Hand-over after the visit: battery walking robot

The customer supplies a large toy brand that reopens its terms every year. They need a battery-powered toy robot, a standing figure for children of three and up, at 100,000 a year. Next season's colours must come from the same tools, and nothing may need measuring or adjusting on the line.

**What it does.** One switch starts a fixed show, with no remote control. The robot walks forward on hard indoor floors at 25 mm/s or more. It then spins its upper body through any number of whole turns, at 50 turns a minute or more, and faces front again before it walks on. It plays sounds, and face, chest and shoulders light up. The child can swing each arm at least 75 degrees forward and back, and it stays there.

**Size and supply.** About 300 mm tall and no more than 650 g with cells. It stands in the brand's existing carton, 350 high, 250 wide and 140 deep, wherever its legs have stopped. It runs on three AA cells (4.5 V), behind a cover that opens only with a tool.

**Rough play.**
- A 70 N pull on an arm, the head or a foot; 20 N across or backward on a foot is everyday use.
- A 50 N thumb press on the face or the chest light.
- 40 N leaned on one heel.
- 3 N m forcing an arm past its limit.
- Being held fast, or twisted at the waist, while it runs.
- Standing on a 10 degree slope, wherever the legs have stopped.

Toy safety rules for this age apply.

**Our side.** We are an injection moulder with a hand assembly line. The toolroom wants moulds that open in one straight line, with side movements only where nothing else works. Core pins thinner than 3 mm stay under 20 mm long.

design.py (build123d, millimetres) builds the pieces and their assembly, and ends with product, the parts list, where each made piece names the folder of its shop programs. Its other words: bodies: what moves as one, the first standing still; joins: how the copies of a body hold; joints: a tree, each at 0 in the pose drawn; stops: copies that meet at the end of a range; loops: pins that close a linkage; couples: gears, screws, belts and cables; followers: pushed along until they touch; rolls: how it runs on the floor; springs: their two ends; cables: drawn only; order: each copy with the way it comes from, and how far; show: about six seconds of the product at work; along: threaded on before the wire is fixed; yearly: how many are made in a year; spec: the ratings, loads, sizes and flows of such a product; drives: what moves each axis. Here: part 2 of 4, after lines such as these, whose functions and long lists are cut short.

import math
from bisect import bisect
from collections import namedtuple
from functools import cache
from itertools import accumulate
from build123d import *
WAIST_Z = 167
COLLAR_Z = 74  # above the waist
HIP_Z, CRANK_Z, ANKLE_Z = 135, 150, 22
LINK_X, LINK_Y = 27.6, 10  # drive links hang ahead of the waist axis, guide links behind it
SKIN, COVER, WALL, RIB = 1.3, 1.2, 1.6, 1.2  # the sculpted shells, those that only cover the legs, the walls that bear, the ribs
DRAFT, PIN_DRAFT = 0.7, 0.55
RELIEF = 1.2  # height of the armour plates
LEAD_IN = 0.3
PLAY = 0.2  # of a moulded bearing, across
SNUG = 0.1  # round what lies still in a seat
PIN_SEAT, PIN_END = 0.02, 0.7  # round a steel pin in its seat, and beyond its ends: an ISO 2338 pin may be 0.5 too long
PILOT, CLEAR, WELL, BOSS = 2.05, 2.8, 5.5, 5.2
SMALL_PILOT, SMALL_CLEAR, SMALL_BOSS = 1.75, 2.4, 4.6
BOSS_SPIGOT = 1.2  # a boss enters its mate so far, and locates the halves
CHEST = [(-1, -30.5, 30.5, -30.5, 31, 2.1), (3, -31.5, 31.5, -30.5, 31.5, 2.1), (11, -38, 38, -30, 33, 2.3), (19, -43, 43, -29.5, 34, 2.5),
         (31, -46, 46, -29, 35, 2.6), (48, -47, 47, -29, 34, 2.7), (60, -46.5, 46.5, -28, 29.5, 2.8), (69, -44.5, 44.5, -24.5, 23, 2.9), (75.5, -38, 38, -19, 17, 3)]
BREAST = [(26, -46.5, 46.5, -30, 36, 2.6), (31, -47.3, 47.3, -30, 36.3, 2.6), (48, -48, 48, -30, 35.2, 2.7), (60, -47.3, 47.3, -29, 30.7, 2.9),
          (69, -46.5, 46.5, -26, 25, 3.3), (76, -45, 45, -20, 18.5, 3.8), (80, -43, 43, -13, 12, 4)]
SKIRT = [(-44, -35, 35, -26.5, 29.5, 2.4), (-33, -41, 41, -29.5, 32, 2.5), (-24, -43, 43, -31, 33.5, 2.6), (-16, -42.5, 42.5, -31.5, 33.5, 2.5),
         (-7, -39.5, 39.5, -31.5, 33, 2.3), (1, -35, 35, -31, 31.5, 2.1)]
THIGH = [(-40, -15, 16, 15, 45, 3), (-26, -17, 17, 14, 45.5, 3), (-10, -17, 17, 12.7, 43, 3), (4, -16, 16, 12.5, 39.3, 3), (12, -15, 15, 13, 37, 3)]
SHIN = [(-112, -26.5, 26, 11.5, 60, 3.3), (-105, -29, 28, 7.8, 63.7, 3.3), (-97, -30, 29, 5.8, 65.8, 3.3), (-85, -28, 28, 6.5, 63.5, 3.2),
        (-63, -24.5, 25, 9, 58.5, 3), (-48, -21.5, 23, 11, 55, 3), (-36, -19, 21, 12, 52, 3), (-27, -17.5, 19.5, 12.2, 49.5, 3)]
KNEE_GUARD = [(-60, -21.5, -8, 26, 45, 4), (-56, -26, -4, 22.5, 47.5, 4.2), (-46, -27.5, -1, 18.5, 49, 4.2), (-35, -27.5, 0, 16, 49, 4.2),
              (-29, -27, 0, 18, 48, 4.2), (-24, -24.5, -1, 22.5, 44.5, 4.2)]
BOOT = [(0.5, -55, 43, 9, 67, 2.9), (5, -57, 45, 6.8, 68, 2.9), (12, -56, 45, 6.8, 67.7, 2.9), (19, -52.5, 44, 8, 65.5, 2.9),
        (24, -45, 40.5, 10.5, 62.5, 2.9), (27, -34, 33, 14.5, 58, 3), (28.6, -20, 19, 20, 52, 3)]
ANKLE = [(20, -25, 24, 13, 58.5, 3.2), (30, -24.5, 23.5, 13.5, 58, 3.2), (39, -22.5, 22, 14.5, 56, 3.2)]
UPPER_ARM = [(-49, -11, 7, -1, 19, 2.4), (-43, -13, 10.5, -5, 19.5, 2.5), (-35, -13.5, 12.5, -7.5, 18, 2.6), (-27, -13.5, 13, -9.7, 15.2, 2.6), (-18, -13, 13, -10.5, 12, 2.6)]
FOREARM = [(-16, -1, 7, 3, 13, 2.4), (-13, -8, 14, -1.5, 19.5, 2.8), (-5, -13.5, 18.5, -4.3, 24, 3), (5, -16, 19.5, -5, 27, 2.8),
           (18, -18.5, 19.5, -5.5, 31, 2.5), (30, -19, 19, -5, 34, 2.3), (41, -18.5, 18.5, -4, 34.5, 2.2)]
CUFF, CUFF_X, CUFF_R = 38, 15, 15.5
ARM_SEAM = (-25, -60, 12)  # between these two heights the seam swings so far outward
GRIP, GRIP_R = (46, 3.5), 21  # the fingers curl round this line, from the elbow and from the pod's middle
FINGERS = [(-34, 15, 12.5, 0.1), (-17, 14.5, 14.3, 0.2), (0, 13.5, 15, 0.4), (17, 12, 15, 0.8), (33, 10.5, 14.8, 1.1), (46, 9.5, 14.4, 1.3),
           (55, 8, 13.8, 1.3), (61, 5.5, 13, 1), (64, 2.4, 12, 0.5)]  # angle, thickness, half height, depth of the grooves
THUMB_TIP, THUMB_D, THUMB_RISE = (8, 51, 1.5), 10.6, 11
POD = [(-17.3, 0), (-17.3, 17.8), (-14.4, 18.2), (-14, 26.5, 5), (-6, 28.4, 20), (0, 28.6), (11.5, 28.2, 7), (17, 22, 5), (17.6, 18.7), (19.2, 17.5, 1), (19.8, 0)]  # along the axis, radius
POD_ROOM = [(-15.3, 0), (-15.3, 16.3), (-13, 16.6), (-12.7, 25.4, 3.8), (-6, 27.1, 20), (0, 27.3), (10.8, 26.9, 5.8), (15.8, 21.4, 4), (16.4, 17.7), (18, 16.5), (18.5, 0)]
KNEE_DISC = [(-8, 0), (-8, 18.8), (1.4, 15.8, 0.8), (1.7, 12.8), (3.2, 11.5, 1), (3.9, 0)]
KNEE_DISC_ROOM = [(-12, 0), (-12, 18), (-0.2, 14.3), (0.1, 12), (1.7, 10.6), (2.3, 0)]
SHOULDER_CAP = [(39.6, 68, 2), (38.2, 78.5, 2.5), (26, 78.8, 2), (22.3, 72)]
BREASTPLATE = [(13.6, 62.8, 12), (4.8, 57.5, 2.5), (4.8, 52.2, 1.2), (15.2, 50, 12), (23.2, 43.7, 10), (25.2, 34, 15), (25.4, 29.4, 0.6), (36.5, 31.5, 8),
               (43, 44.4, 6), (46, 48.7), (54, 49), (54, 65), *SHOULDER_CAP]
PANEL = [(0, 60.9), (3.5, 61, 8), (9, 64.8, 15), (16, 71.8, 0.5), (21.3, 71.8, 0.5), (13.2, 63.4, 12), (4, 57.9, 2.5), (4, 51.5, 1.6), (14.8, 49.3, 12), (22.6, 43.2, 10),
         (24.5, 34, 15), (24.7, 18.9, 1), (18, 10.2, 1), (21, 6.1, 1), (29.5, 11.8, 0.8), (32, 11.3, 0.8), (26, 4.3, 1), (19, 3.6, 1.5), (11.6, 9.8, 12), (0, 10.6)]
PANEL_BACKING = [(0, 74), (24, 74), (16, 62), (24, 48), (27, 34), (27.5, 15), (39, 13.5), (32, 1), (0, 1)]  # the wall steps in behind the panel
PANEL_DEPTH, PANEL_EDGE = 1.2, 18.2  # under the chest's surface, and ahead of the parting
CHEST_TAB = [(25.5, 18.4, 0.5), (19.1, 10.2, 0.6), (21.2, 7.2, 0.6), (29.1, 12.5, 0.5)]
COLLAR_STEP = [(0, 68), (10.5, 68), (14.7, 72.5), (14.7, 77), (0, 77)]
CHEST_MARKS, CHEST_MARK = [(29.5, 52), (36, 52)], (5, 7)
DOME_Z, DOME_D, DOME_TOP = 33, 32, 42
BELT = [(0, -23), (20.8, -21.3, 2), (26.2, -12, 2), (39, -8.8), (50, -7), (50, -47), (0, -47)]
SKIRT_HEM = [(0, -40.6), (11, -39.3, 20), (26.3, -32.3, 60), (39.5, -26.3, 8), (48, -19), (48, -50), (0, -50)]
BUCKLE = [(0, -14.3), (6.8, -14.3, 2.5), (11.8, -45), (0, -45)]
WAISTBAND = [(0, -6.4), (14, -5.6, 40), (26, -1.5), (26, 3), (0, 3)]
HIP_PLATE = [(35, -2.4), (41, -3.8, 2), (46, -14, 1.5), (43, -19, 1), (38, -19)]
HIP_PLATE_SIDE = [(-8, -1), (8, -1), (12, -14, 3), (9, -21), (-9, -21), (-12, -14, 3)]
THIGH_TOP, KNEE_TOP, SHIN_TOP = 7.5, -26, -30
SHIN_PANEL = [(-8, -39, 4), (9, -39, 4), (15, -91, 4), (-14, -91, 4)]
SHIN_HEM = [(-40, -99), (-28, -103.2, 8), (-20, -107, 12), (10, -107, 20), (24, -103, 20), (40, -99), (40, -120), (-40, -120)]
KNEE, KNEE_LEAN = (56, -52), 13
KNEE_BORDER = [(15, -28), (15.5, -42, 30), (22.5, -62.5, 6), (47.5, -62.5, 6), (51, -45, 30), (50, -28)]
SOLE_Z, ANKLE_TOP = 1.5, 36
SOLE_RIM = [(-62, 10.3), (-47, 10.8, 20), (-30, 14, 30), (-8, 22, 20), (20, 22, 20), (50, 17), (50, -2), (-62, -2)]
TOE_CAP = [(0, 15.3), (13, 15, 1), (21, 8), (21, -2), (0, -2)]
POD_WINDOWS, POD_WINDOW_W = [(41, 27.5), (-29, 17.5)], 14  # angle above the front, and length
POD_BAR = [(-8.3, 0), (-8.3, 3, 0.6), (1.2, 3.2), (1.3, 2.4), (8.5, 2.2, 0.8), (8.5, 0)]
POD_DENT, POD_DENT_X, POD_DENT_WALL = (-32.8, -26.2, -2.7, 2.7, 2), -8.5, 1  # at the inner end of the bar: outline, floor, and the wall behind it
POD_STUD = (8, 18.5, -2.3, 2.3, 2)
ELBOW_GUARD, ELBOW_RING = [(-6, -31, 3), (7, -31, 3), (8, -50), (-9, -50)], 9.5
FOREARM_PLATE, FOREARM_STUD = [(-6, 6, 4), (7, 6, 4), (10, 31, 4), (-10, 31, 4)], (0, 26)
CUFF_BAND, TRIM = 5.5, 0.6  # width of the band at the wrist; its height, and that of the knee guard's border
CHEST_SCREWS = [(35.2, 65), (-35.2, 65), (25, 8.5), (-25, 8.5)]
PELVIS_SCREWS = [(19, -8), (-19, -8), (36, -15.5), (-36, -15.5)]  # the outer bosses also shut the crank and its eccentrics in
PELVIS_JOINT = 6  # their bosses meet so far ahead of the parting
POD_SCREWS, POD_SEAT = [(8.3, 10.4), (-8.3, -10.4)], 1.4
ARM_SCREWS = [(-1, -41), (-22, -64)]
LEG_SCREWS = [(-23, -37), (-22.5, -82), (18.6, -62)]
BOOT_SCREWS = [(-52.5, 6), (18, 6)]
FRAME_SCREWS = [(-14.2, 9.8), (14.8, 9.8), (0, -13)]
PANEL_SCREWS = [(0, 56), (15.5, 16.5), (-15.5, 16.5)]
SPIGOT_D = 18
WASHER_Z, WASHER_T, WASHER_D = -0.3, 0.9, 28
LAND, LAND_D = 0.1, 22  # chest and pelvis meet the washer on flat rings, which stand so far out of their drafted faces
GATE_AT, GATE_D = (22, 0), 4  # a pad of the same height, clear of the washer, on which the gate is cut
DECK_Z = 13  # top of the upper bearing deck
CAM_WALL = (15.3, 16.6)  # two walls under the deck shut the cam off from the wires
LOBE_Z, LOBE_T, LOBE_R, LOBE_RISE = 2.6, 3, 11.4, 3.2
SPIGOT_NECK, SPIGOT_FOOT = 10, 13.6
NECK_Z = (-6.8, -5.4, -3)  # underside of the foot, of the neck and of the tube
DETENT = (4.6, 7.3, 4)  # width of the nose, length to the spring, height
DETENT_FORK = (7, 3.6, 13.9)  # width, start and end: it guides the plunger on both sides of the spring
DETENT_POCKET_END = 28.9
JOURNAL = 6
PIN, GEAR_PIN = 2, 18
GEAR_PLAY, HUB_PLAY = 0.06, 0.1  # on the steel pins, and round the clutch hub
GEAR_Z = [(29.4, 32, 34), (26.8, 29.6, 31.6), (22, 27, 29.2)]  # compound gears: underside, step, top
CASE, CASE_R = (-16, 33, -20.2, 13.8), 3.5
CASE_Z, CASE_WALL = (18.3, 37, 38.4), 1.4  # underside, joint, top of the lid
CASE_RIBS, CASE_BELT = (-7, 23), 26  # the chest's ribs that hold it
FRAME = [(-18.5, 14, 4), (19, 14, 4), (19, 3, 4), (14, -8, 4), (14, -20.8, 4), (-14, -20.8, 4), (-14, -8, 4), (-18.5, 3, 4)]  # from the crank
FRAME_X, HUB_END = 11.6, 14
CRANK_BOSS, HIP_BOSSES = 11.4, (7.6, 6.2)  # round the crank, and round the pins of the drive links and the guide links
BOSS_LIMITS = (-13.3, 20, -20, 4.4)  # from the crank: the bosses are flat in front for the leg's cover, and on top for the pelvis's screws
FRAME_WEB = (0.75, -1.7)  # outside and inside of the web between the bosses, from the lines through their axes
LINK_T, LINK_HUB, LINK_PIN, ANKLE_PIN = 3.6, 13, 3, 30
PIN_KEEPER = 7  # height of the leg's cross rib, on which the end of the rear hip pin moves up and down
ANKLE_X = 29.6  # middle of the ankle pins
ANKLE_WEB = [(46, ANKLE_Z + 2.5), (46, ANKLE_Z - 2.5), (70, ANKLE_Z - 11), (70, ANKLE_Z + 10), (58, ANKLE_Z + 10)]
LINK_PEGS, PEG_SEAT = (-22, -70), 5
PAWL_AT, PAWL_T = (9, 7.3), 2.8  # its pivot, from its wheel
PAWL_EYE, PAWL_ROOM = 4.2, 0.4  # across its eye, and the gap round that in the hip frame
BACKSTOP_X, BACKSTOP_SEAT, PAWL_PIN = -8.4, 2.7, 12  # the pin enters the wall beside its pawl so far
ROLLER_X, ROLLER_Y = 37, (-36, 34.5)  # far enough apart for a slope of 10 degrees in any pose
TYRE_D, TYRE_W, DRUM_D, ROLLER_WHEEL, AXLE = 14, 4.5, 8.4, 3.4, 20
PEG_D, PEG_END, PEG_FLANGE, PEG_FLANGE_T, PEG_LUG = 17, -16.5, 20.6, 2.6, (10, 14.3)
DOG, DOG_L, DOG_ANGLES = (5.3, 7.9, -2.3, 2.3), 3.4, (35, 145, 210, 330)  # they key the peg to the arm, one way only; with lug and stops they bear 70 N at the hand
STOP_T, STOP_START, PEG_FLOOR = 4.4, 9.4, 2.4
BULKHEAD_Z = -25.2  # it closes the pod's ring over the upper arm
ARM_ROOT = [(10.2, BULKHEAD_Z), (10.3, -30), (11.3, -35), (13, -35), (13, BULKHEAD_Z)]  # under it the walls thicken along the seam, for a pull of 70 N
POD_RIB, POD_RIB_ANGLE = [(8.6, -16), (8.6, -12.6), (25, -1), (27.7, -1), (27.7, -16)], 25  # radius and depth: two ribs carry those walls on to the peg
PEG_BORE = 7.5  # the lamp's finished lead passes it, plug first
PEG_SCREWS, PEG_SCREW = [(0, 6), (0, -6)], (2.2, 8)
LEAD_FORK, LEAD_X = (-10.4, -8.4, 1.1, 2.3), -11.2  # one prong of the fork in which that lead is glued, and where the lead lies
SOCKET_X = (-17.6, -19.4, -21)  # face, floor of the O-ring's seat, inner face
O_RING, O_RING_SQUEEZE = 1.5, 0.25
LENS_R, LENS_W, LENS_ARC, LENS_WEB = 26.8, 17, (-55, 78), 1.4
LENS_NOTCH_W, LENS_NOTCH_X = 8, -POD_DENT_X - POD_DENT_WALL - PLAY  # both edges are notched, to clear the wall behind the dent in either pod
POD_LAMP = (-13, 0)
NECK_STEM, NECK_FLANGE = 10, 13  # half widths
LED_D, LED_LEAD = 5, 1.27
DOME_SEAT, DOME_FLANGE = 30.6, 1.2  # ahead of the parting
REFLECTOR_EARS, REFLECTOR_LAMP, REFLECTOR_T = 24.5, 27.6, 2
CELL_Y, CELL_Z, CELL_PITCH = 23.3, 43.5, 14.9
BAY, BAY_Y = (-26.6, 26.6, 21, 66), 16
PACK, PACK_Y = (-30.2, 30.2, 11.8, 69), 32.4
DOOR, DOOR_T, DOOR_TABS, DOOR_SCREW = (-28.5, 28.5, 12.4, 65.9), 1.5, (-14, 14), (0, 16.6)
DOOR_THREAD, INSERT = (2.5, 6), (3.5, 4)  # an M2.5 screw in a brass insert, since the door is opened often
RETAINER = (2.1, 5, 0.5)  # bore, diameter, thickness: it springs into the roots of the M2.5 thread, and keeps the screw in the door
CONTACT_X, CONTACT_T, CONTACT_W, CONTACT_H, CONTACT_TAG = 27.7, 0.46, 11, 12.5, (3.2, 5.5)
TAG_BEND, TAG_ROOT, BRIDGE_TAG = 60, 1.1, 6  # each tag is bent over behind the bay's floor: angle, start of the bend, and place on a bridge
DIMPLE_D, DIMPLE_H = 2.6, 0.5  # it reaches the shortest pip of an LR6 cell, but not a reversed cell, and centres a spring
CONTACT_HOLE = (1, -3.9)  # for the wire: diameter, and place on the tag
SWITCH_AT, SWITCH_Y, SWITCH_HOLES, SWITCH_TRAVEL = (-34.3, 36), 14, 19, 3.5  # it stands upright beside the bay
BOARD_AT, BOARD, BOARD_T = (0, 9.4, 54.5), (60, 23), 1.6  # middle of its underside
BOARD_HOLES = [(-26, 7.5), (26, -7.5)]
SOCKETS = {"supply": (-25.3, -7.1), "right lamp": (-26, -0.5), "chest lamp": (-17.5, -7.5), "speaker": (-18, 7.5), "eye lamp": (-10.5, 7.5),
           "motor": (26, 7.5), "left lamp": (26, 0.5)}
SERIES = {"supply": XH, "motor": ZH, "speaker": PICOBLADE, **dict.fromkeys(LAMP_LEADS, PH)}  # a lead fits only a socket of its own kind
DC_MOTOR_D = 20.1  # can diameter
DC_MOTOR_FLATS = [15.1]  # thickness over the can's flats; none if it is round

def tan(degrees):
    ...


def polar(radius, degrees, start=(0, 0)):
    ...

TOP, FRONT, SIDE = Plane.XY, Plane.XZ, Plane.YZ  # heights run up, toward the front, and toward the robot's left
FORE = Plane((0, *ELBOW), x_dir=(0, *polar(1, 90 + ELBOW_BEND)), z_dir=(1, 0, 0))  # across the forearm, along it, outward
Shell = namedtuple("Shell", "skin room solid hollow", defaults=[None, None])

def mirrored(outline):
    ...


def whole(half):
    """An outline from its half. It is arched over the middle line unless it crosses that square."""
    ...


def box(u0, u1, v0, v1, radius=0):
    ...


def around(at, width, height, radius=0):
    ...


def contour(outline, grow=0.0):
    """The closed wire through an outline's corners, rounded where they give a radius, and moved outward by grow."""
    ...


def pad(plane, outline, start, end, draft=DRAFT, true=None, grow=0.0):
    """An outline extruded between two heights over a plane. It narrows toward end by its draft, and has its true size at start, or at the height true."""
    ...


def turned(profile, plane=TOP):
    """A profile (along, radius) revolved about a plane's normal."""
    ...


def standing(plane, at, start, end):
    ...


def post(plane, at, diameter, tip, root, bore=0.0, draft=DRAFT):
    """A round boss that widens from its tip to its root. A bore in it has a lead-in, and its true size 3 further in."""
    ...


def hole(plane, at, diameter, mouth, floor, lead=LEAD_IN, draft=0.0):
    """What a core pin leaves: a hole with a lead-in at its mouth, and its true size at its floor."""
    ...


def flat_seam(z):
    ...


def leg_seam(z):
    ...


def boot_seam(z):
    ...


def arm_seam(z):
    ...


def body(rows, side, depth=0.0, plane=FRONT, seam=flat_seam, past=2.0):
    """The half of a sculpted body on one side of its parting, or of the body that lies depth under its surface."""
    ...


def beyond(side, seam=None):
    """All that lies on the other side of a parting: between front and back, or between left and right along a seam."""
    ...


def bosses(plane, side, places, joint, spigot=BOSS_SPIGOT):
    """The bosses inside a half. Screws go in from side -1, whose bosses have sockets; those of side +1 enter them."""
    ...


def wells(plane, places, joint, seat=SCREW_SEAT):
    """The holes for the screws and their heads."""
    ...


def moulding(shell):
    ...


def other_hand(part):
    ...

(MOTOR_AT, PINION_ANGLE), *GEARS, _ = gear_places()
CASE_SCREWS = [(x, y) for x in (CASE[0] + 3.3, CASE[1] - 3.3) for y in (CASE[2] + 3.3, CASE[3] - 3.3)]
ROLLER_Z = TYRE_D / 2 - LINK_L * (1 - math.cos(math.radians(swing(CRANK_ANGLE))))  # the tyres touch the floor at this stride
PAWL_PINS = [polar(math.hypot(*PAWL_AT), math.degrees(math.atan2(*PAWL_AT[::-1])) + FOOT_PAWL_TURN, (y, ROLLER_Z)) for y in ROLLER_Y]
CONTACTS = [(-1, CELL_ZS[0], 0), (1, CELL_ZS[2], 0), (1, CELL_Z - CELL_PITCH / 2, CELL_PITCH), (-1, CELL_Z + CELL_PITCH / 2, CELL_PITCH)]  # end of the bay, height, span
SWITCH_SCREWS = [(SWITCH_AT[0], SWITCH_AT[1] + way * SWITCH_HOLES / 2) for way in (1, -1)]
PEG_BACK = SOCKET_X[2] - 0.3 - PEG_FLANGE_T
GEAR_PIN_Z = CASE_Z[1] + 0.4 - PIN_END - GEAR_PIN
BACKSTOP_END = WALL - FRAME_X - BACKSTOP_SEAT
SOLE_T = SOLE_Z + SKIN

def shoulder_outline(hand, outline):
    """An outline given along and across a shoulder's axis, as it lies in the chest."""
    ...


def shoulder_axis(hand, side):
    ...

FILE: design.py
@cache
def chest_shell(side):
    floor, across = WASHER_Z + WASHER_T, (side * 45, -side * 5)
    face, seat, inner = SOCKET_X
    dome, pockets = (0, DOME_Z), [(27.3, 70), (36.6, 70), (36.2, 76.8, 1), (27.6, 76.8, 1)]
    with BuildPart() as skin:
        add(body(CHEST, side))
        add([pad(FRONT, box(-60, 60, *z), *across, true=0) for z in ((COLLAR_Z, 90), (-9, floor + LAND))], mode=Mode.SUBTRACT)
        add([post(TOP, at, diameter, floor, floor + 0.5, draft=60) for at, diameter in (((0, 0), LAND_D), (GATE_AT, GATE_D))])
        plate, breast = BREASTPLATE if side > 0 else [(22.3, 70), (31.5, 70), (31.5, 68), *SHOULDER_CAP], body(BREAST, side, past=1.8)
        for outline in (plate, mirrored(plate)):
            add(pad(FRONT, outline, -side * 3, side * 40, true=side * 30) & breast)
        for hand in (1, -1):
            add(turned([(face - 9, 0), (face - 9, 18.4), (face - 0.35, POD[1][1]), (face, 0)], shoulder_axis(hand, side)))
        if side > 0:
            add([pad(FRONT, outline, 10, 40, true=28) & body(CHEST, side, -RELIEF) for outline in (CHEST_TAB, mirrored(CHEST_TAB))])
            add(pad(FRONT, whole(COLLAR_STEP), 40, 10, true=20) - body(CHEST, side, 0.3), mode=Mode.SUBTRACT)
            add([pad(FRONT, around(at, *CHEST_MARK, 2.2), 40, 15, true=30) - body(BREAST, side, 0.5) for at in CHEST_MARKS], mode=Mode.SUBTRACT)
            add(pad(FRONT, whole(PANEL), 40, 5, PIN_DRAFT, true=PANEL_EDGE, grow=SNUG) - body(CHEST, side, PANEL_DEPTH + 0.05), mode=Mode.SUBTRACT)
            add(post(FRONT, dome, DOME_D + 0.3, DOME_SEAT - 1, 40), mode=Mode.SUBTRACT)
            add([post(FRONT, at, SMALL_BOSS + 0.5, 26.5, 40) for at in PANEL_SCREWS], mode=Mode.SUBTRACT)
        else:  # the cell bay, its door and the switch
            door = DOOR_T - PACK_Y
            add(pad(FRONT, box(*PACK, 3), -8, -PACK_Y, true=-PACK_Y))
            add(pad(FRONT, box(DOOR[0], DOOR[1], 5, DOOR[3], 1), door, -40, -DRAFT, grow=SNUG), mode=Mode.SUBTRACT)
            add(pad(FRONT, box(*BAY), -BAY_Y, -40, -0.55), mode=Mode.SUBTRACT)
            add([pad(FRONT, around((0, CELL_Z + k * CELL_PITCH / 2), 40, 3), 0.5 - BAY_Y, -BAY_Y - 3, 15) for k in (-1, 1)])
            for end, z, span in CONTACTS:
                add(pad(FRONT, around((end * (CONTACT_X + CONTACT_T / 2), z), 0.54, span + CONTACT_W - 0.17), -BAY_Y, door - 0.5, -PIN_DRAFT), mode=Mode.SUBTRACT)
                add(pad(FRONT, around((end * (CONTACT_X - 0.8), z), 2, span + CONTACT_W - 2.2), -BAY_Y, door - 0.5, -PIN_DRAFT), mode=Mode.SUBTRACT)
                add(pad(FRONT, around((end * (CONTACT_X + 0.05), z + end * tag_place(span)), 1, CONTACT_TAG[0] + 0.6), 2 - BAY_Y, -BAY_Y - 1, 0), mode=Mode.SUBTRACT)
            add(hole(FRONT, DOOR_SCREW, INSERT[0] - 0.06, door + RETAINER[2] + SNUG, door + INSERT[1] + 2, 0.2, PIN_DRAFT), mode=Mode.SUBTRACT)
            add(hole(FRONT, DOOR_SCREW, RETAINER[1] + PLAY, door, door + RETAINER[2] + SNUG, 0), mode=Mode.SUBTRACT)
            add(pad(FRONT, around(SWITCH_AT, 6.4, 11.6, 1), -SWITCH_Y - WALL, -40, -2), mode=Mode.SUBTRACT)
            add(pad(FRONT, around(SWITCH_AT, 4, SWITCH_TRAVEL + 4), 1 - SWITCH_Y, -SWITCH_Y - 3, 0), mode=Mode.SUBTRACT)
            add(wells(FRONT, CHEST_SCREWS, flat_seam), mode=Mode.SUBTRACT)
    with BuildPart() as room:
        add(body(CHEST, side, SKIN))
        if side > 0:
            behind_plates = body(BREAST, side, WALL, past=1.8)
            add([pad(FRONT, outline, -2.5, 40, true=30, grow=-WALL) & behind_plates for outline in (BREASTPLATE, mirrored(BREASTPLATE))])
            add(pad(FRONT, whole(PANEL_BACKING), 9, 40, -DRAFT) - body(CHEST, side, PANEL_DEPTH + 1.3), mode=Mode.SUBTRACT)
        add([pad(FRONT, box(-60, 60, *z), *across, true=0) for z in ((COLLAR_Z - WALL, 90), (-9, floor + WALL))], mode=Mode.SUBTRACT)
        add([pad(FRONT, outline, -side, side * 13) for outline in (pockets, mirrored(pockets))])
        for hand in (1, -1):
            add(turned([(face - 12, 0), (face - 12, 16.6), (seat, 16), (seat, 0)], shoulder_axis(hand, side)))
            add(pad(FRONT, shoulder_outline(hand, box(inner, -10, -19, 19)), *across, true=0), mode=Mode.SUBTRACT)
            stop = box(PEG_BACK - 0.2, inner + 1, -PEG_LUG[0] / 2 - STOP_T, -PEG_LUG[0] / 2)
            add(pad(FRONT, shoulder_outline(hand, stop), side * 25, side * STOP_START, true=side * PEG_LUG[1]), mode=Mode.SUBTRACT)
        if side < 0:
            add(pad(FRONT, box(PACK[0] + WALL, PACK[1] - WALL, PACK[2] + WALL, BAY[2]), -8, door + WALL, true=door))
            add(pad(FRONT, box(-CONTACT_X - 0.5, CONTACT_X + 0.5, BAY[2], BAY[3]), 1.5 - BAY_Y, -45, -DRAFT, grow=1.5), mode=Mode.SUBTRACT)
            add([pad(FRONT, box(x - 3.3, x + 3.3, BAY[3] - 0.3, BAY[3] + 2), -5, door + SNUG, true=door) for x in DOOR_TABS])
            add(pad(FRONT, around(DOOR_SCREW, 2 * INSERT[0], 9), door + INSERT[1] + 3.2, -40, -DRAFT), mode=Mode.SUBTRACT)
            add(pad(FRONT, around(SWITCH_AT, 9.6, 15), -SWITCH_Y, -40, -DRAFT), mode=Mode.SUBTRACT)
            add([post(FRONT, at, SMALL_BOSS, -SWITCH_Y, -40, SMALL_PILOT) for at in SWITCH_SCREWS], mode=Mode.SUBTRACT)
            for x, z in BOARD_HOLES:
                at = (BOARD_AT[0] + x, BOARD_AT[2] + z)
                add(post(FRONT, at, SMALL_BOSS, -BOARD_AT[1], -BAY_Y), mode=Mode.SUBTRACT)
                add(hole(FRONT, at, SMALL_PILOT - 0.05, -BOARD_AT[1], 1 - BAY_Y, draft=PIN_DRAFT))
        # the upper bearing deck on its walls, and the ribs that hold the gearbox
        deck = [(CAM_WALL[1], DECK_Z), (CAM_WALL[1], floor + 1), (CAM_WALL[0], floor + 1), (CAM_WALL[0], DECK_Z - 1.35)]
        add(pad(FRONT, deck + mirrored(deck), side * 45, -side * 0.5, PIN_DRAFT, true=0) - beyond(side), mode=Mode.SUBTRACT)
        grip = -CASE[2] if side > 0 else CASE[3]
        gearbox = pad(FRONT, box(CASE[0], CASE[1], CASE_Z[0], CASE_Z[2]), 0, side * (grip + SNUG), true=side * grip, grow=SNUG)
        ribs = [box(x - RIB / 2, x + RIB / 2, DECK_Z + 2 if x > CAM_WALL[1] else DECK_Z - 0.7, CASE_Z[2] + 2.5) for x in CASE_RIBS[side > 0:]]
        ribs += [box(*x, CASE_BELT - RIB / 2, CASE_BELT + RIB / 2) for x in ((CASE[0] - 4.5, CASE[0] + 1), (CASE[1] - 4, CASE[1] + 3))[side > 0:]]
        for rib in ribs:
            add(pad(FRONT, rib, side * (grip - 5), side * 45, -DRAFT) - gearbox, mode=Mode.SUBTRACT)
        if side > 0:
            add(post(FRONT, dome, DOME_D + 3.4, DOME_SEAT, 45), mode=Mode.SUBTRACT)
        else:  # the detent's pocket opens the same way as every other seat of this half
            detent = (0, LOBE_Z + DETENT[2] / 2)
            add(pad(FRONT, around(detent, DETENT_FORK[0] + 2.8, DETENT[2] + 2.8), -LOBE_R - LOBE_RISE - 0.8, -45, -DRAFT), mode=Mode.SUBTRACT)
            add(pad(FRONT, around(detent, DETENT_FORK[0], DETENT[2]), -14, -DETENT_POCKET_END, PIN_DRAFT, true=-DETENT_POCKET_END, grow=0.06))
        add(beyond(side))
        add(bosses(FRONT, side, CHEST_SCREWS, flat_seam), mode=Mode.SUBTRACT)
        add(post(TOP, (0, 0), SPIGOT_D + PLAY, -1, DECK_Z + 0.5, draft=0))
        add(pad(FRONT, box(-NECK_STEM, NECK_STEM, COLLAR_Z - 3, COLLAR_Z + 2), -side, side * (NECK_STEM + SNUG), true=0, grow=SNUG))
        bearing, ring = (PEG_D + PLAY) / 2, PEG_D / 2 + O_RING - O_RING_SQUEEZE
        add([turned([(inner - 1, 0), (inner - 1, bearing), (seat, bearing), (seat, ring), (face + 1, ring), (face + 1, 0)], shoulder_axis(hand, side)) for hand in (1, -1)])
    return Shell(skin.part, room.part)


def make_chest_front():
    return moulding(chest_shell(1))


def make_chest_back():
    return moulding(chest_shell(-1))


@cache
def panel_shell():
    """The bezel round the dome. Its three bosses pass through the chest and take the reflector's screws."""
    with BuildPart() as skin:
        add(pad(FRONT, whole(PANEL), 5, 40, PIN_DRAFT, true=PANEL_EDGE) & body(CHEST, 1, -0.1))
        add(post(FRONT, (0, DOME_Z), DOME_D + 0.3, DOME_SEAT - 1, 40), mode=Mode.SUBTRACT)
    with BuildPart() as room:
        add(body(CHEST, 1, PANEL_DEPTH))
        add(Pos(0, -PANEL_EDGE) * beyond(1))
        add([post(FRONT, at, SMALL_BOSS, REFLECTOR_EARS, 40, SMALL_PILOT) for at in PANEL_SCREWS], mode=Mode.SUBTRACT)
    return Shell(skin.part, room.part)


def make_chest_panel():
    return moulding(panel_shell())


def make_dome():
    """Smooth outside and cut in facets inside. Origin: the flange's seat."""
    rim, rise, skirt = DOME_D / 2, DOME_TOP - DOME_SEAT, 4.2
    with BuildPart() as dome:
        with BuildSketch(FRONT):
            with BuildLine():
                Polyline((0, rise), (0, -DOME_FLANGE), (rim + 1.7, -DOME_FLANGE), (rim + 1.7, 0), (rim, 0), (rim - 0.15, skirt))
                TangentArc((0, rise), (rim - 0.15, skirt), tangent=(1, 0))
            make_face()
        revolve(axis=Axis.Z)
        rings = [(-DOME_FLANGE - 1, rim - 1.3), (skirt - 0.7, rim - 1.5), (rise - 4.6, 10.4), (rise - 2.3, 5.6), (rise - 1.6, 1.6)]
        add(Solid.make_loft([TOP.offset(z) * contour([polar(r, 22.5 * k) for k in range(16)]) for z, r in rings], ruled=True), mode=Mode.SUBTRACT)
    return dome.part


def make_reflector():
    """A plated dish that holds the chest lamp and presses on the dome's flange. Origin: the seat of that flange"""
    face, ears, lamp, rim = -DOME_FLANGE, REFLECTOR_EARS - DOME_SEAT, REFLECTOR_LAMP - DOME_SEAT, DOME_D / 2
    with BuildPart() as reflector:
        add(turned([(lamp, 0), (lamp, 3.9), (face + 0.4, 4), (face + 2.6, 12.6), (face - 1.2, 12.9), (face - 1.2, rim - 0.6), (ears - REFLECTOR_T, rim - 0.4), (ears - REFLECTOR_T, rim + 0.8),
                    (face, rim + 0.6), (face, 14.1), (face + 3.9, 13.7), (face + 3.9, 12.8), (face + 1.6, 3.8), (face + 1.6, 0)]))
        with BuildSketch(TOP.offset(ears)):
            Circle(rim + 3.2)
            for x, z in PANEL_SCREWS:
                at = Vector(x, z - DOME_Z)
                with Locations(at * 0.8):
                    SlotCenterToCenter(at.length * 0.4, 5.6, rotation=math.degrees(math.atan2(at.Y, at.X)))
                with Locations(at):
                    Circle(SMALL_CLEAR / 2, mode=Mode.SUBTRACT)
            Circle(rim + 0.1, mode=Mode.SUBTRACT)
        extrude(amount=-REFLECTOR_T)
        add(hole(TOP, (0, 0), LED_D + SNUG, lamp, 5), mode=Mode.SUBTRACT)
    return reflector.part


def make_battery_door():
    """Origin: on its inner face, over the waist axis"""
    with BuildPart() as door:
        add(pad(TOP, box(*DOOR, 1), 0, -DOOR_T, 2))
        for x in DOOR_TABS:
            with Locations((x, DOOR[3] + 0.1, 0.7)):
                Box(6, 3.4, 1)
            with Locations((x, DOOR[3] - 0.8, 0)):
                Box(6, 1.6, 1)
        add([pad(TOP, around((0, z), 16, 1.2), -1, -DOOR_T - 0.6, 20) for z in (27, 30, 33)])  # a grip for the thumb
        add(post(TOP, DOOR_SCREW, WELL + 2.2, -DOOR_T - 2.2, -1, WELL - 0.1, draft=5))
        with Locations(DOOR_SCREW):
            Hole(CLEAR / 2)
    return door.part


def tag_place(span):
    return BRIDGE_TAG if span else 0


def contact_outline(span):
    """A plate that slides down a slot of the bay. Its barbs place it, and its tag passes through the floor."""
    half, x, (width, length) = (span + CONTACT_W) / 2, tag_place(span), CONTACT_TAG
    right = [(half - 0.5, 0), (half - 0.15, 0.8), (half - 0.15, 7), (half + 0.04, 9), (half - 0.15, 9.3), (half - 0.15, CONTACT_H, 0.6)]
    return [(x - width / 2, 0), (x - width / 2, -length, 0.6), (x + width / 2, -length, 0.6), (x + width / 2, 0), *right, *mirrored(right)]


def dimples(span):
    return [(x, CELL_Y - BAY_Y) for x in sorted({-span / 2, span / 2})]


def contact_blank(span):
    dimple = [(0, 0), (0, DIMPLE_D / 2 + DIMPLE_H), (DIMPLE_H, DIMPLE_D / 2), (DIMPLE_H, 0)]
    with BuildPart() as contact:
        add(pad(TOP, contact_outline(span), 0, CONTACT_T, 0))
        for at in dimples(span):
            add(turned(dimple, standing(TOP, at, CONTACT_T, 5)))
            add(turned(dimple, standing(TOP, at, 0, 5)), mode=Mode.SUBTRACT)
        if not span:
            with Locations((0, CONTACT_HOLE[1])):
                Hole(CONTACT_HOLE[0] / 2)
    return contact.part


def contact_plate(span):
    """Once it is in the bay, its tag is bent over and locks it there. An end contact's tag takes a wire."""
    blank, allowance = contact_blank(span), math.radians(TAG_BEND) * 1.5 * CONTACT_T
    axis = Axis((0, -TAG_ROOT, 2 * CONTACT_T), (-1, 0, 0))
    with BuildPart() as contact:
        add(blank & pad(TOP, box(-20, 20, -TAG_ROOT, 20), -1, 2, 0))
        with BuildSketch(FRONT.offset(TAG_ROOT)):
            with Locations((tag_place(span), CONTACT_T / 2)):
                Rectangle(CONTACT_TAG[0], CONTACT_T)
        revolve(axis=axis, revolution_arc=TAG_BEND)
        add((Pos(0, allowance) * (blank & pad(TOP, box(-20, 20, -20, -TAG_ROOT - allowance), -1, 2, 0))).rotate(axis, TAG_BEND))
    return contact.part


def make_end_contact():
    return contact_plate(0)


def make_bridge_contact():
    return contact_plate(CELL_PITCH)


def make_board():
    with BuildPart() as board:
        with BuildSketch():
            Rectangle(*BOARD)
            with Locations(*BOARD_HOLES):
                Circle(SMALL_CLEAR / 2, mode=Mode.SUBTRACT)
            for name, at in SOCKETS.items():
                with Locations(at), GridLocations(SERIES[name].pitch, 1, 2, 1):
                    Circle(SERIES[name].hole / 2, mode=Mode.SUBTRACT)
        extrude(amount=BOARD_T)
    return board.part


# ================================================================ arms: origin in the middle of the pod, x along the shoulder's axis
def finger_section(angle, thick, high, groove):
    """Across the four fingers, at that angle round the grip."""
    along, out = polar(GRIP_R, 90 - angle, GRIP)
    across = Plane(FORE.from_local_coords((0, along, out)), x_dir=FORE.z_dir * math.cos(math.radians(angle)) + FORE.y_dir * math.sin(math.radians(angle)),
                   z_dir=FORE.y_dir * math.cos(math.radians(angle)) - FORE.z_dir * math.sin(math.radians(angle)))
    t, edges = thick / 2, []
    for up in (high, -high):
        edges.append(Edge.make_spline([Vector(t - groove, up / 2), Vector(0.95 * t, 0.68 * up), Vector(0.62 * t, 0.92 * up), Vector(0, up), Vector(-0.72 * t, 0.88 * up), Vector(-t, up / 2)], parameters=list(range(6))))
        edges.append(Edge.make_three_point_arc((t - groove, up / 2), (t, up / 4), (t - groove, 0)))
    return across * Wire([*edges, Edge.make_line((-t, high / 2), (-t, -high / 2))])


@cache
def arm_shell(side):
    def forearm(depth):
        return body(FOREARM, side, depth, FORE, arm_seam, 4)

    def past_cuff(depth):
        cuff = Plane(FORE.from_local_coords((0, CUFF - depth, CUFF_X)), x_dir=(-side, 0, 0), z_dir=FORE.y_dir)
        return turned([(0.8, 0), (0.2, CUFF_R - depth / 3), (-9, CUFF_R + 12), (40, CUFF_R + 12), (40, 0)], cuff)

    axis, seam = Plane(Vector(), x_dir=(0, 0, -1), z_dir=(1, 0, 0)), ARM_SEAM[2]
    profile = Plane(FORE.from_local_coords((-24, 0, 0)), x_dir=FORE.y_dir, z_dir=FORE.x_dir)  # along the forearm, and outward

    def pod_joint(z):
        return side * LENS_WEB / 2

    with BuildPart() as skin:
        add(forearm(0))
        if side > 0:
            add(pad(FORE, FOREARM_PLATE, 20, 40, 5, true=32) & forearm(-1.3))
            add(post(FORE, FOREARM_STUD, 6, 36.8, 32.5, draft=5))
            add(pad(FORE, around(FOREARM_STUD, 1.2, 8), 35.6, 38, -5), mode=Mode.SUBTRACT)
        add(pad(FORE, box(-30, 30, CUFF - CUFF_BAND, CUFF + 2), seam - side * 8, seam + side * 30, true=seam) & forearm(-TRIM))
        add(past_cuff(0), mode=Mode.SUBTRACT)
        add(body(UPPER_ARM, side, 0, SIDE, arm_seam, 3.3))
        if side > 0:
            add(pad(SIDE, ELBOW_GUARD, 13, 25, 4, true=20) & body(UPPER_ARM, side, -2.4, SIDE, arm_seam, 3.3))
        else:
            add(post(SIDE, ARM_SCREWS[0], ELBOW_RING, -7.2, -1, draft=6))
        add(turned(POD, axis))
        add(turned(POD_BAR, Plane((0, -28, 0), x_dir=(0, 1, 0), z_dir=(1, 0, 0))))
        if side > 0:
            add([pad(SIDE.rotated((45 + 90 * k, 0, 0)), box(*POD_STUD), 17, 23.3, 8, true=21) for k in range(4)])
            add([post(SIDE, polar(10.3, 45 + 90 * k), 2, 21, 25, draft=5) for k in range(4)], mode=Mode.SUBTRACT)
        else:
            add(pad(SIDE, box(*POD_DENT), POD_DENT_X, -20, -3), mode=Mode.SUBTRACT)
            add(hole(SIDE, (0, 0), PEG_D + SNUG, POD[0][0], PEG_END), mode=Mode.SUBTRACT)
            add([pad(SIDE.rotated((angle, 0, 0)), box(*DOG, 0.3), PEG_END - 0.5, -12, true=PEG_END, grow=0.08) for angle in DOG_ANGLES], mode=Mode.SUBTRACT)
            add([hole(SIDE, (0, 0), PEG_BORE, PEG_END, -12, 0), *(hole(SIDE, at, SMALL_CLEAR, PEG_END, -12, 0) for at in PEG_SCREWS)], mode=Mode.SUBTRACT)
            add(wells(SIDE, POD_SCREWS, pod_joint, POD_SEAT) + wells(SIDE, ARM_SCREWS, arm_seam), mode=Mode.SUBTRACT)
    with BuildPart() as room:
        add(forearm(SKIN))
        add(past_cuff(SKIN + 0.4), mode=Mode.SUBTRACT)
        add(body(UPPER_ARM, side, SKIN, SIDE, arm_seam, 3.3))
        add(turned(POD_ROOM, axis))
        add(pad(SIDE, around((0, BULKHEAD_Z), 30, WALL), -side, side * 20, -0.55), mode=Mode.SUBTRACT)
        add([pad(SIDE, outline, -side * 8, side * 20, -0.55, true=0) for outline in (ARM_ROOT, mirrored(ARM_ROOT))], mode=Mode.SUBTRACT)
        if side < 0:
            add(post(SIDE, (0, 0), PEG_D + 2.4, PEG_END + DOG_L, PEG_END), mode=Mode.SUBTRACT)
            add(pad(SIDE, box(*POD_DENT), POD_DENT_X + POD_DENT_WALL, PEG_END, -3, true=POD_DENT_X, grow=POD_DENT_WALL), mode=Mode.SUBTRACT)
            add([pad(SIDE, box(*LEAD_FORK[:2], way * LEAD_FORK[2], way * LEAD_FORK[3]), LEAD_X + 2.5, PEG_END, -DRAFT) for way in (1, -1)], mode=Mode.SUBTRACT)
            for way in (1, -1):
                spoke = SIDE.rotated((way * POD_RIB_ANGLE - 90, 0, 0))
                blank = pad(spoke, box(0, 30, -RIB / 2, RIB / 2), 0, -17, -PIN_DRAFT, true=-6)
                add(blank & pad(Plane(Vector(), spoke.x_dir, -spoke.y_dir), POD_RIB, -2, 2, 0), mode=Mode.SUBTRACT)
        for angle, length in POD_WINDOWS:
            window = Plane(Vector(), x_dir=(1, 0, 0), z_dir=(0, *polar(1, 180 - angle)))
            half = [(0, -length / 2), (POD_WINDOW_W / 2, 0.15 - length / 2, 3), (POD_WINDOW_W / 2, length / 2 - 0.15, 3), (0, length / 2)]
            add(pad(window, half + mirrored(half[1:3]), 20, 33, 0))
        add(beyond(side, arm_seam))
        add(pad(FORE, around((-1, CUFF - 1), 13, 7, 1), seam - side, seam + side * 4.5, 3))  # the hole in the palm
        if side > 0:  # round hand and thumb the parting steps up to their middles
            curl = [polar(GRIP_R, 90 - angle, GRIP) for angle in range(-15, 56, 10)]
            step = [(CUFF - 0.2, seam - 2), (CUFF + 0.1, curl[0][1] - 0.6), *curl, (75, curl[-1][1]), (75, seam - 2)]
        else:
            step = [(CUFF - 0.2, seam + 2), (CUFF + 0.1, THUMB_TIP[2]), (65, THUMB_TIP[2]), (65, seam + 2)]
        add(pad(profile, step, 0, 48, 0))
        add(bosses(SIDE, side, POD_SCREWS, pod_joint, 0) + bosses(SIDE, side, ARM_SCREWS, arm_seam), mode=Mode.SUBTRACT)
    if side > 0:  # fingers and thumb are cored from the palm
        solid = Solid.make_loft([finger_section(*row) for row in FINGERS])
        hollow = pad(FORE, box(-11, 11, CUFF + 2, 62, 2), seam - 1, 35, 1.5) & post(profile, (GRIP[0] - 1, GRIP[1] + 1.5), 46, 0, 48, draft=0)
    else:
        thumb = Plane(FORE.from_local_coords(THUMB_TIP), x_dir=FORE.y_dir + FORE.x_dir * tan(THUMB_RISE), z_dir=(1, 0, 0))
        with BuildPart() as capsule:
            with BuildSketch(thumb):
                with Locations((-10, 0)):
                    SlotCenterToCenter(20, THUMB_D)
                split(bisect_by=FRONT)
            revolve(axis=Axis(thumb.origin, thumb.x_dir))
        solid, hollow = capsule.part, pad(thumb, box(-10, 1.5, -2.3, 2.3, 2), 7, -2.4, 2)
    return Shell(skin.part, room.part, solid & past_cuff(1.1), hollow)


@cache
def make_left_arm_outer():
    return moulding(arm_shell(1))


@cache
def make_left_arm_inner():
    return moulding(arm_shell(-1))


def make_right_arm_outer():
    return other_hand(make_left_arm_outer())


def make_right_arm_inner():
    return other_hand(make_left_arm_inner())

def make_pod_lens():
    """A fluted band behind both windows, on a web that holds the lamp and is clamped by the pod's screws."""
    first, last = LENS_ARC
    band = [(-LENS_W / 2, LENS_R - 1.8), (-LENS_W / 2, LENS_R - 0.6), (0, LENS_R), (LENS_W / 2, LENS_R - 0.6), (LENS_W / 2, LENS_R - 1.8), (0, LENS_R - 1.9)]
    with BuildPart() as lens:
        add(turned(band))
        with BuildSketch():
            Circle(LENS_R - 1)
        extrude(amount=LENS_WEB / 2, both=True)
        for way in (1, -1):
            add([post(TOP, polar(LENS_R - 1.7, 180 - angle), 1.6, way * (LENS_W / 2 - 1), 0) for angle in range(first + 12, last - 6, 10)])
            add(post(TOP, POD_LAMP, LED_D + 2.6, way * 2, 0))
            add(pad(TOP, around((-LENS_R, 0), LENS_NOTCH_W, LENS_NOTCH_W), way * LENS_NOTCH_X, way * LENS_W, -DRAFT), mode=Mode.SUBTRACT)
        web = [(-4, -15, 3), (12.5, 6.5, 3), (12.5, 15, 3), polar(LENS_R - 3, 180 - last), polar(40, 180 - last), (-40, 40), (-40, -40), polar(40, 180 - first), polar(LENS_R - 3, 180 - first)]
        add(pad(TOP, web, 0, LENS_W) + pad(TOP, web, 0, -LENS_W), mode=Mode.INTERSECT)
        with Locations(POD_LAMP):
            Hole((LED_D + SNUG) / 2)
        with Locations(*POD_SCREWS):
            Hole(CLEAR / 2)
    return lens.part


def make_shoulder_peg():
    """Its flange lies inside the chest, and its lug meets the stops there"""
    flange, radius, floor = PEG_BACK + PEG_FLANGE_T, PEG_D / 2, PEG_END - PEG_FLOOR
    with BuildPart() as peg:
        add(turned([(PEG_END, 0), (PEG_END, radius - LEAD_IN), (PEG_END - LEAD_IN, radius), (flange, radius), (flange, PEG_FLANGE / 2), (PEG_BACK, PEG_FLANGE / 2),
                    (PEG_BACK, radius - WALL + 0.1), (floor, radius - WALL), (floor, 0)]))
        add(pad(TOP, box(-PEG_LUG[0] / 2, PEG_LUG[0] / 2, radius - 0.5, PEG_LUG[1]), flange, PEG_BACK, 0))
        add([pad(TOP.rotated((0, 0, angle)), box(*DOG, 0.3), PEG_END - 0.5, PEG_END + DOG_L - PLAY, true=PEG_END) for angle in DOG_ANGLES])
        add([post(TOP, at, SMALL_BOSS - 0.5, PEG_BACK + 0.5, floor + 0.5) for at in PEG_SCREWS])
        add([hole(TOP, at, SMALL_PILOT - 0.05, PEG_END, PEG_END - 5.6, draft=PIN_DRAFT) for at in PEG_SCREWS], mode=Mode.SUBTRACT)
        add(hole(TOP, (0, 0), PEG_BORE, PEG_END, floor - 0.2), mode=Mode.SUBTRACT)
    return peg.part


# ================================================================ pelvis: origin on the waist axis, at the seam
@cache
def pelvis_shell(side):
    across, crank = (side * 45, -side * 5), CRANK_Z - WAIST_Z
    bottom, top = crank + FRAME[4][1], crank + FRAME[0][1]

    def joint(z):
        return PELVIS_JOINT

    with BuildPart() as skin:
        add(body(SKIRT, side))
        add(pad(FRONT, whole(BELT), -side * 3, side * 40, true=side * 30) & body(SKIRT, side, -RELIEF))
        if side > 0:
            add(pad(FRONT, whole(BUCKLE), 20, 40, 8, true=36) & body(SKIRT, side, -2.6))
            add(pad(FRONT, whole(WAISTBAND), 40, 10, true=30) - body(SKIRT, side, 0.3), mode=Mode.SUBTRACT)
        for hand, outline in ((1, HIP_PLATE), (-1, mirrored(HIP_PLATE))):
            add(pad(FRONT, outline, -side * 2.5, side * 15, 4, true=0) & pad(SIDE, HIP_PLATE_SIDE, hand * 30, hand * 48, 12, true=hand * 44))
        add(pad(FRONT, box(-60, 60, WASHER_Z - LAND, 9), *across, true=0), mode=Mode.SUBTRACT)
        add([post(TOP, at, diameter, WASHER_Z, WASHER_Z - 0.5, draft=60) for at, diameter in (((0, 0), LAND_D), (GATE_AT, GATE_D))])
        add(pad(FRONT, whole(SKIRT_HEM), *across, true=side * 30), mode=Mode.SUBTRACT)
        if side < 0:
            add([post(FRONT, at, WELL + 4, 1, PELVIS_JOINT + 1, draft=0) for at in PELVIS_SCREWS])  # stock for the bosses that cross the parting
            add(wells(FRONT, PELVIS_SCREWS, joint), mode=Mode.SUBTRACT)
    with BuildPart() as room:
        add(body(SKIRT, side, SKIN))
        add(pad(FRONT, whole(BELT), -side * 2.5, side * 40, true=side * 30, grow=-SKIN) & body(SKIRT, side, SKIN - RELIEF))
        add([pad(FRONT, outline, -side, side * 6.8, 4, true=0, grow=-WALL) for outline in (HIP_PLATE, mirrored(HIP_PLATE))])
        if side > 0:
            add(pad(FRONT, whole(BUCKLE), 25, 40, 8, true=36, grow=-WALL) & body(SKIRT, side, SKIN - 2.6))
        add(pad(FRONT, box(-60, 60, WASHER_Z - WALL, 9), *across, true=0), mode=Mode.SUBTRACT)
        add(pad(FRONT, box(-10.5, 10.5, -50, bottom - SNUG), *across, true=side * FRAME[4][0]), mode=Mode.SUBTRACT)  # the crotch
        grip = -FRAME[0][0] if side > 0 else FRAME[1][0]
        frame = pad(FRONT, box(-FRAME_X, FRAME_X, bottom - 1, top), 0, side * (grip + SNUG), true=side * grip, grow=SNUG)
        for rib in (box(-RIB / 2, RIB / 2, bottom - 2, 0), box(-15, 15, crank + 1, crank + 1 + RIB)):  # they hold the hip frame
            add(pad(FRONT, rib, side * 12, side * 45, -DRAFT) - frame, mode=Mode.SUBTRACT)
        add(beyond(side))
        add(bosses(FRONT, side, PELVIS_SCREWS, joint), mode=Mode.SUBTRACT)
        add(post(TOP, (0, 0), SPIGOT_D + 0.02, top + SNUG, 2, draft=0))
    return Shell(skin.part, room.part)


def make_pelvis_front():
    return moulding(pelvis_shell(1))


def make_pelvis_back():
    return moulding(pelvis_shell(-1))


@cache
def hip_frame_shell(side):
    """Origin: where the crank crosses the waist axis"""
    hips, inner, neck = [(y, HIP_Z - CRANK_Z) for y in (-LINK_Y, LINK_Y)], FRAME_X - WALL, NECK_Z[1] + WAIST_Z - CRANK_Z
    hub, cam = LINK_X - LINK_HUB / 2 - SNUG, LINK_X - LINK_T / 2 - 2 * PLAY
    web = [(0, 0), hips[0], *((y, z - 2.1) for y, z in hips), hips[1]]  # it ties the bosses of crank and hips together
    limits = pad(SIDE, box(*BOSS_LIMITS), 0, side * LINK_X, true=side * cam)
    with BuildPart() as skin:
        add(pad(SIDE, FRAME, -side * 8, side * FRAME_X, true=0))
        add(pad(SIDE, web, side * inner, side * (hub - 0.5), grow=FRAME_WEB[0]))
        add(pad(SIDE, web, side * FRAME_X, side * hub, -DRAFT, grow=FRAME_WEB[1]), mode=Mode.SUBTRACT)
        add(post(SIDE, (0, 0), CRANK_BOSS, side * cam, side * inner) & limits)
        add(hole(SIDE, (0, 0), JOURNAL + 0.15, side * cam, side * HUB_END, draft=PIN_DRAFT), mode=Mode.SUBTRACT)
        add([post(SIDE, at, diameter, side * hub, side * inner) & limits for at, diameter in zip(hips, HIP_BOSSES)])
        add([hole(SIDE, at, LINK_PIN + PIN_SEAT, side * hub, side * (hub - 0.8)) for at in hips], mode=Mode.SUBTRACT)
        if side < 0:
            add(post(SIDE, PAWL_AT, PIN + 2.6, BACKSTOP_END - PIN_END - 0.9, -inner))
            add(wells(SIDE, FRAME_SCREWS, flat_seam), mode=Mode.SUBTRACT)
    with BuildPart() as room:
        add(pad(SIDE, FRAME, -side * 9, side * inner, true=0, grow=-WALL))
        add(pad(SIDE, box(-30, 30, neck + 0.15, 30), side * 20, -side * 10, true=side * 5), mode=Mode.SUBTRACT)
        add(beyond(side, flat_seam))
        add(pad(SIDE, around((0, neck + 2), SPIGOT_NECK + SNUG, 6), -side, side * (SPIGOT_NECK + SNUG) / 2, true=side * 5))
        add(bosses(SIDE, side, FRAME_SCREWS, flat_seam), mode=Mode.SUBTRACT)
        add(hole(SIDE, (0, 0), JOURNAL + 0.15, side * inner, side * HUB_END, draft=PIN_DRAFT))
        add([hole(SIDE, at, LINK_PIN + PIN_SEAT, side * inner, side * (hub - 0.8), draft=PIN_DRAFT) for at in hips])
        if side > 0:  # the backstop's pin stands in this boss, and its pawl turns between it and the other half's wall
            tip = BACKSTOP_X + PAWL_T / 2 + PLAY
            add(post(SIDE, PAWL_AT, PIN + 2.05, tip, FRAME_X), mode=Mode.SUBTRACT)
            add(hole(SIDE, PAWL_AT, PIN + PIN_SEAT, tip, BACKSTOP_END + PAWL_PIN))
        else:
            add(hole(SIDE, PAWL_AT, PAWL_EYE + 2 * PAWL_ROOM, 0, -inner, 0, PIN_DRAFT))  # the screw's boss stands clear of the pawl
            add(hole(SIDE, PAWL_AT, PIN + 0.05, -inner, BACKSTOP_END - PIN_END, 0.4))
            add([hole(SIDE, at, BOSS + PLAY, 0, -BOSS_SPIGOT, 0) for at in FRAME_SCREWS])
    return Shell(skin.part, room.part)


def make_hip_frame_left():
    return moulding(hip_frame_shell(1))


def make_hip_frame_right():
    return moulding(hip_frame_shell(-1))


# ================================================================ legs: origin on the robot's middle plane, at the height of the hip
@cache
def leg_shell(side):
    def form(rows, depth=0.0, past=4.2):
        return body(rows, side, depth, SIDE, leg_seam, past)

    def above(z, slope=DRAFT):
        return pad(SIDE, box(-45, 45, z, z + 30), leg_seam(z) + side * 40, leg_seam(z) - side * 8, slope, true=leg_seam(z))

    knee, shoulder = Plane((KNEE[0], 0, KNEE[1]), x_dir=(0, 1, 0), z_dir=(1, 0, tan(KNEE_LEAN))), 2 if side > 0 else 12
    with BuildPart() as skin:
        add(form(SHIN) + (pad(FRONT, KNEE_BORDER, 9, 35, 0) & form(SHIN, -TRIM)) - above(SHIN_TOP, shoulder))
        add(form(THIGH, past=2.3) - above(THIGH_TOP))
        add(form(KNEE_GUARD, past=1.7) - above(KNEE_TOP))
        add(turned(KNEE_DISC, knee) if side > 0 else pad(SIDE, SHIN_PANEL, 25, 0, 5, true=9) & form(SHIN, -RELIEF))
        add(pad(SIDE, SHIN_HEM, leg_seam(-105) + side * 40, leg_seam(-105) - side * 12, true=leg_seam(-105)), mode=Mode.SUBTRACT)
        if side < 0:
            add(pad(SIDE, box(-LINK_Y - 3.8, LINK_Y + 3.9, -5.3, 20, 3.5), 24, 0, -DRAFT), mode=Mode.SUBTRACT)  # for the hip frame's bosses
            add(wells(SIDE, LEG_SCREWS, leg_seam), mode=Mode.SUBTRACT)
    with BuildPart() as room:
        add(form(SHIN, COVER) - above(SHIN_TOP - SKIN, shoulder))
        add(form(THIGH, COVER, 2.3))
        add(form(KNEE_GUARD, COVER, 1.7) - above(KNEE_TOP - WALL))
        if side < 0:
            add(pad(SIDE, SHIN_PANEL, 24, 0, 5, true=9, grow=-COVER) & form(SHIN, COVER - RELIEF))
        if side > 0:
            add(turned(KNEE_DISC_ROOM, knee))
            add(pad(SIDE, box(-20, 20, -0.8, 0.8), LINK_X + LINK_HUB / 2 + PLAY, 50, -DRAFT), mode=Mode.SUBTRACT)  # it keeps the hip pins and the guide link in
            add(pad(SIDE, around((LINK_Y, 0), RIB, PIN_KEEPER), LINK_X + LINK_HUB / 2 + PLAY, 50, -DRAFT), mode=Mode.SUBTRACT)  # it covers the rear pin over the whole stride
        add(beyond(side, leg_seam))
        add(bosses(SIDE, side, LEG_SCREWS, leg_seam), mode=Mode.SUBTRACT)
        if side > 0:  # webs tie the front bosses to the wall
            add([pad(SIDE, box(y - 5, y - 1.6, z - 2, z + 2), 70, leg_seam(z) + 0.3, true=LINK_X) for y, z in LEG_SCREWS[:2]], mode=Mode.SUBTRACT)
        add([post(SIDE, (-LINK_Y, z), 5.4, LINK_X + side * PEG_SEAT, LINK_X + side * 45, LINK_PIN + SNUG) for z in LINK_PEGS], mode=Mode.SUBTRACT)
    return Shell(skin.part, room.part)


@cache
def make_left_leg_outer():
    return moulding(leg_shell(1))


@cache
def make_left_leg_inner():
    return moulding(leg_shell(-1))


def make_right_leg_outer():
    return other_hand(make_left_leg_outer())


def make_right_leg_inner():
    return other_hand(make_left_leg_inner())


# ================================================================ boots: origin on the robot's middle plane, on the floor
@cache
def boot_shell(side):
    def form(rows, depth=0.0, past=2.0):
        return body(rows, side, depth, SIDE, boot_seam, past)

    def slab(z0, z1):
        return pad(SIDE, box(-70, 60, z0, z1), seam + side * 40, seam - side * 10, true=seam)

    seam, roller = boot_seam(SOLE_Z), ROLLER_WHEEL / 2 + TYRE_W + PLAY
    with BuildPart() as skin:
        add(form(BOOT))
        rim = pad(SIDE, SOLE_RIM, seam - side * 6, seam + side * 40, true=seam) + pad(FRONT, [(boot_seam(15) + p[0], *p[1:]) for p in whole(TOE_CAP)], 45, 62, 0)
        add(rim & form(BOOT, -1))
        add(form(ANKLE, past=3))
        add([slab(-9, SOLE_Z), slab(ANKLE_TOP, 50)], mode=Mode.SUBTRACT)
        if side < 0:
            add(wells(SIDE, BOOT_SCREWS, boot_seam), mode=Mode.SUBTRACT)
    with BuildPart() as room:
        add(form(BOOT, SKIN))
        add(pad(SIDE, SOLE_RIM, seam - side * 5, seam + side * 40, true=seam, grow=-SKIN) & form(BOOT, SKIN - 1))
        add(form(ANKLE, SKIN, 3))
        add(slab(-9, SOLE_T), mode=Mode.SUBTRACT)
        add(beyond(side, boot_seam))
        add([pad(SIDE, around((y, SOLE_Z + 1), TYRE_D - 0.8, 5), seam - side * 3, ROLLER_X + side * (roller + 0.6)) for y in ROLLER_Y])
        add(bosses(SIDE, side, BOOT_SCREWS, boot_seam), mode=Mode.SUBTRACT)
        add([pad(SIDE, box(y - 0.6, y + 0.6, SOLE_T - 0.5, ROLLER_Z - 1.7), ROLLER_X + side * 40, ROLLER_X + side * (roller + 0.8), true=ROLLER_X) for y in ROLLER_Y], mode=Mode.SUBTRACT)
        if side > 0:  # webs tie the screw bosses to the sole, and the long ankle bosses to the wall
            gusset = pad(FRONT, ANKLE_WEB, -20, 20, 0)
            add([pad(SIDE, around((y, ANKLE_Z), 1, 30), ANKLE_WEB[0][0] - 1, 72, -PIN_DRAFT) & gusset for y in (-LINK_Y, LINK_Y)], mode=Mode.SUBTRACT)
            add([pad(SIDE, box(y - 2, y + 2, SOLE_T - 0.5, z - 1.6), seam + 40, boot_seam(z) + 0.3, true=seam) for y, z in BOOT_SCREWS], mode=Mode.SUBTRACT)
        pins = [((y, ROLLER_Z), PIN, ROLLER_X, roller, ROLLER_X, AXLE) for y in ROLLER_Y] + [(at, PIN, ROLLER_X, PAWL_T / 2 + PLAY, ROLLER_X, PAWL_PIN) for at in PAWL_PINS]
        pins += [((y, ANKLE_Z), LINK_PIN, LINK_X, LINK_HUB / 2 + SNUG, ANKLE_X, ANKLE_PIN) for y in (-LINK_Y, LINK_Y)]
        for at, diameter, carried, gap, middle, length in pins:  # blind seats for axles, pawl pins and ankle pins
            tip = carried + side * gap
            add(post(SIDE, at, BOSS if length == AXLE else diameter + 2.5, tip, ROLLER_X + side * 40) - hole(SIDE, at, diameter + PIN_SEAT, tip, middle + side * (length + PIN_END) / 2, draft=PIN_DRAFT), mode=Mode.SUBTRACT)
    return Shell(skin.part, room.part)


@cache
def make_left_boot_outer():
    return moulding(boot_shell(1))


@cache
def make_left_boot_inner():
    return moulding(boot_shell(-1))


def make_right_boot_outer():
    return other_hand(make_left_boot_outer())


def make_right_boot_inner():
    return other_hand(make_left_boot_inner())


# ================================================================ gearbox and waist: z from the waist seam
def motor_outline(grow=0.0):
    """The 130 motor's can, with its flats toward the sides."""
    with BuildSketch() as outline:
        Circle(DC_MOTOR_D / 2 + grow)
        Rectangle(DC_MOTOR_FLATS[0] + 2 * grow, 2 * DC_MOTOR_D, mode=Mode.INTERSECT)
    return outline.sketch


@cache
def gearbox_base_shell():
    bottom, joint, _ = CASE_Z
    floor = bottom + CASE_WALL
    with BuildPart() as skin:
        add(pad(TOP, box(*CASE, CASE_R), joint + 2, bottom, true=joint))
        add([post(TOP, at, PIN + 2.2, GEAR_PIN_Z - 0.9, floor) for at, _ in GEARS])
        add(hole(TOP, (0, 0), JOURNAL + HUB_PLAY, floor, bottom - 1), mode=Mode.SUBTRACT)
    with BuildPart() as room:
        add(pad(TOP, box(*CASE, CASE_R), joint + 3, floor, true=joint, grow=-CASE_WALL))
        add([post(TOP, at, SMALL_BOSS, joint, bottom, SMALL_PILOT) for at in CASE_SCREWS], mode=Mode.SUBTRACT)
        add(pad(TOP, around((0, 0), 200, 200), joint, joint + 60, 0))
        for (at, _), (under, _, _) in zip(GEARS, GEAR_Z):
            add(post(TOP, at, PIN + 2.2, under - SNUG, bottom), mode=Mode.SUBTRACT)
            add(hole(TOP, at, PIN + PIN_SEAT, under - SNUG, GEAR_PIN_Z, draft=PIN_DRAFT))
    return Shell(skin.part, room.part)


def make_gearbox_base():
    return moulding(gearbox_base_shell())
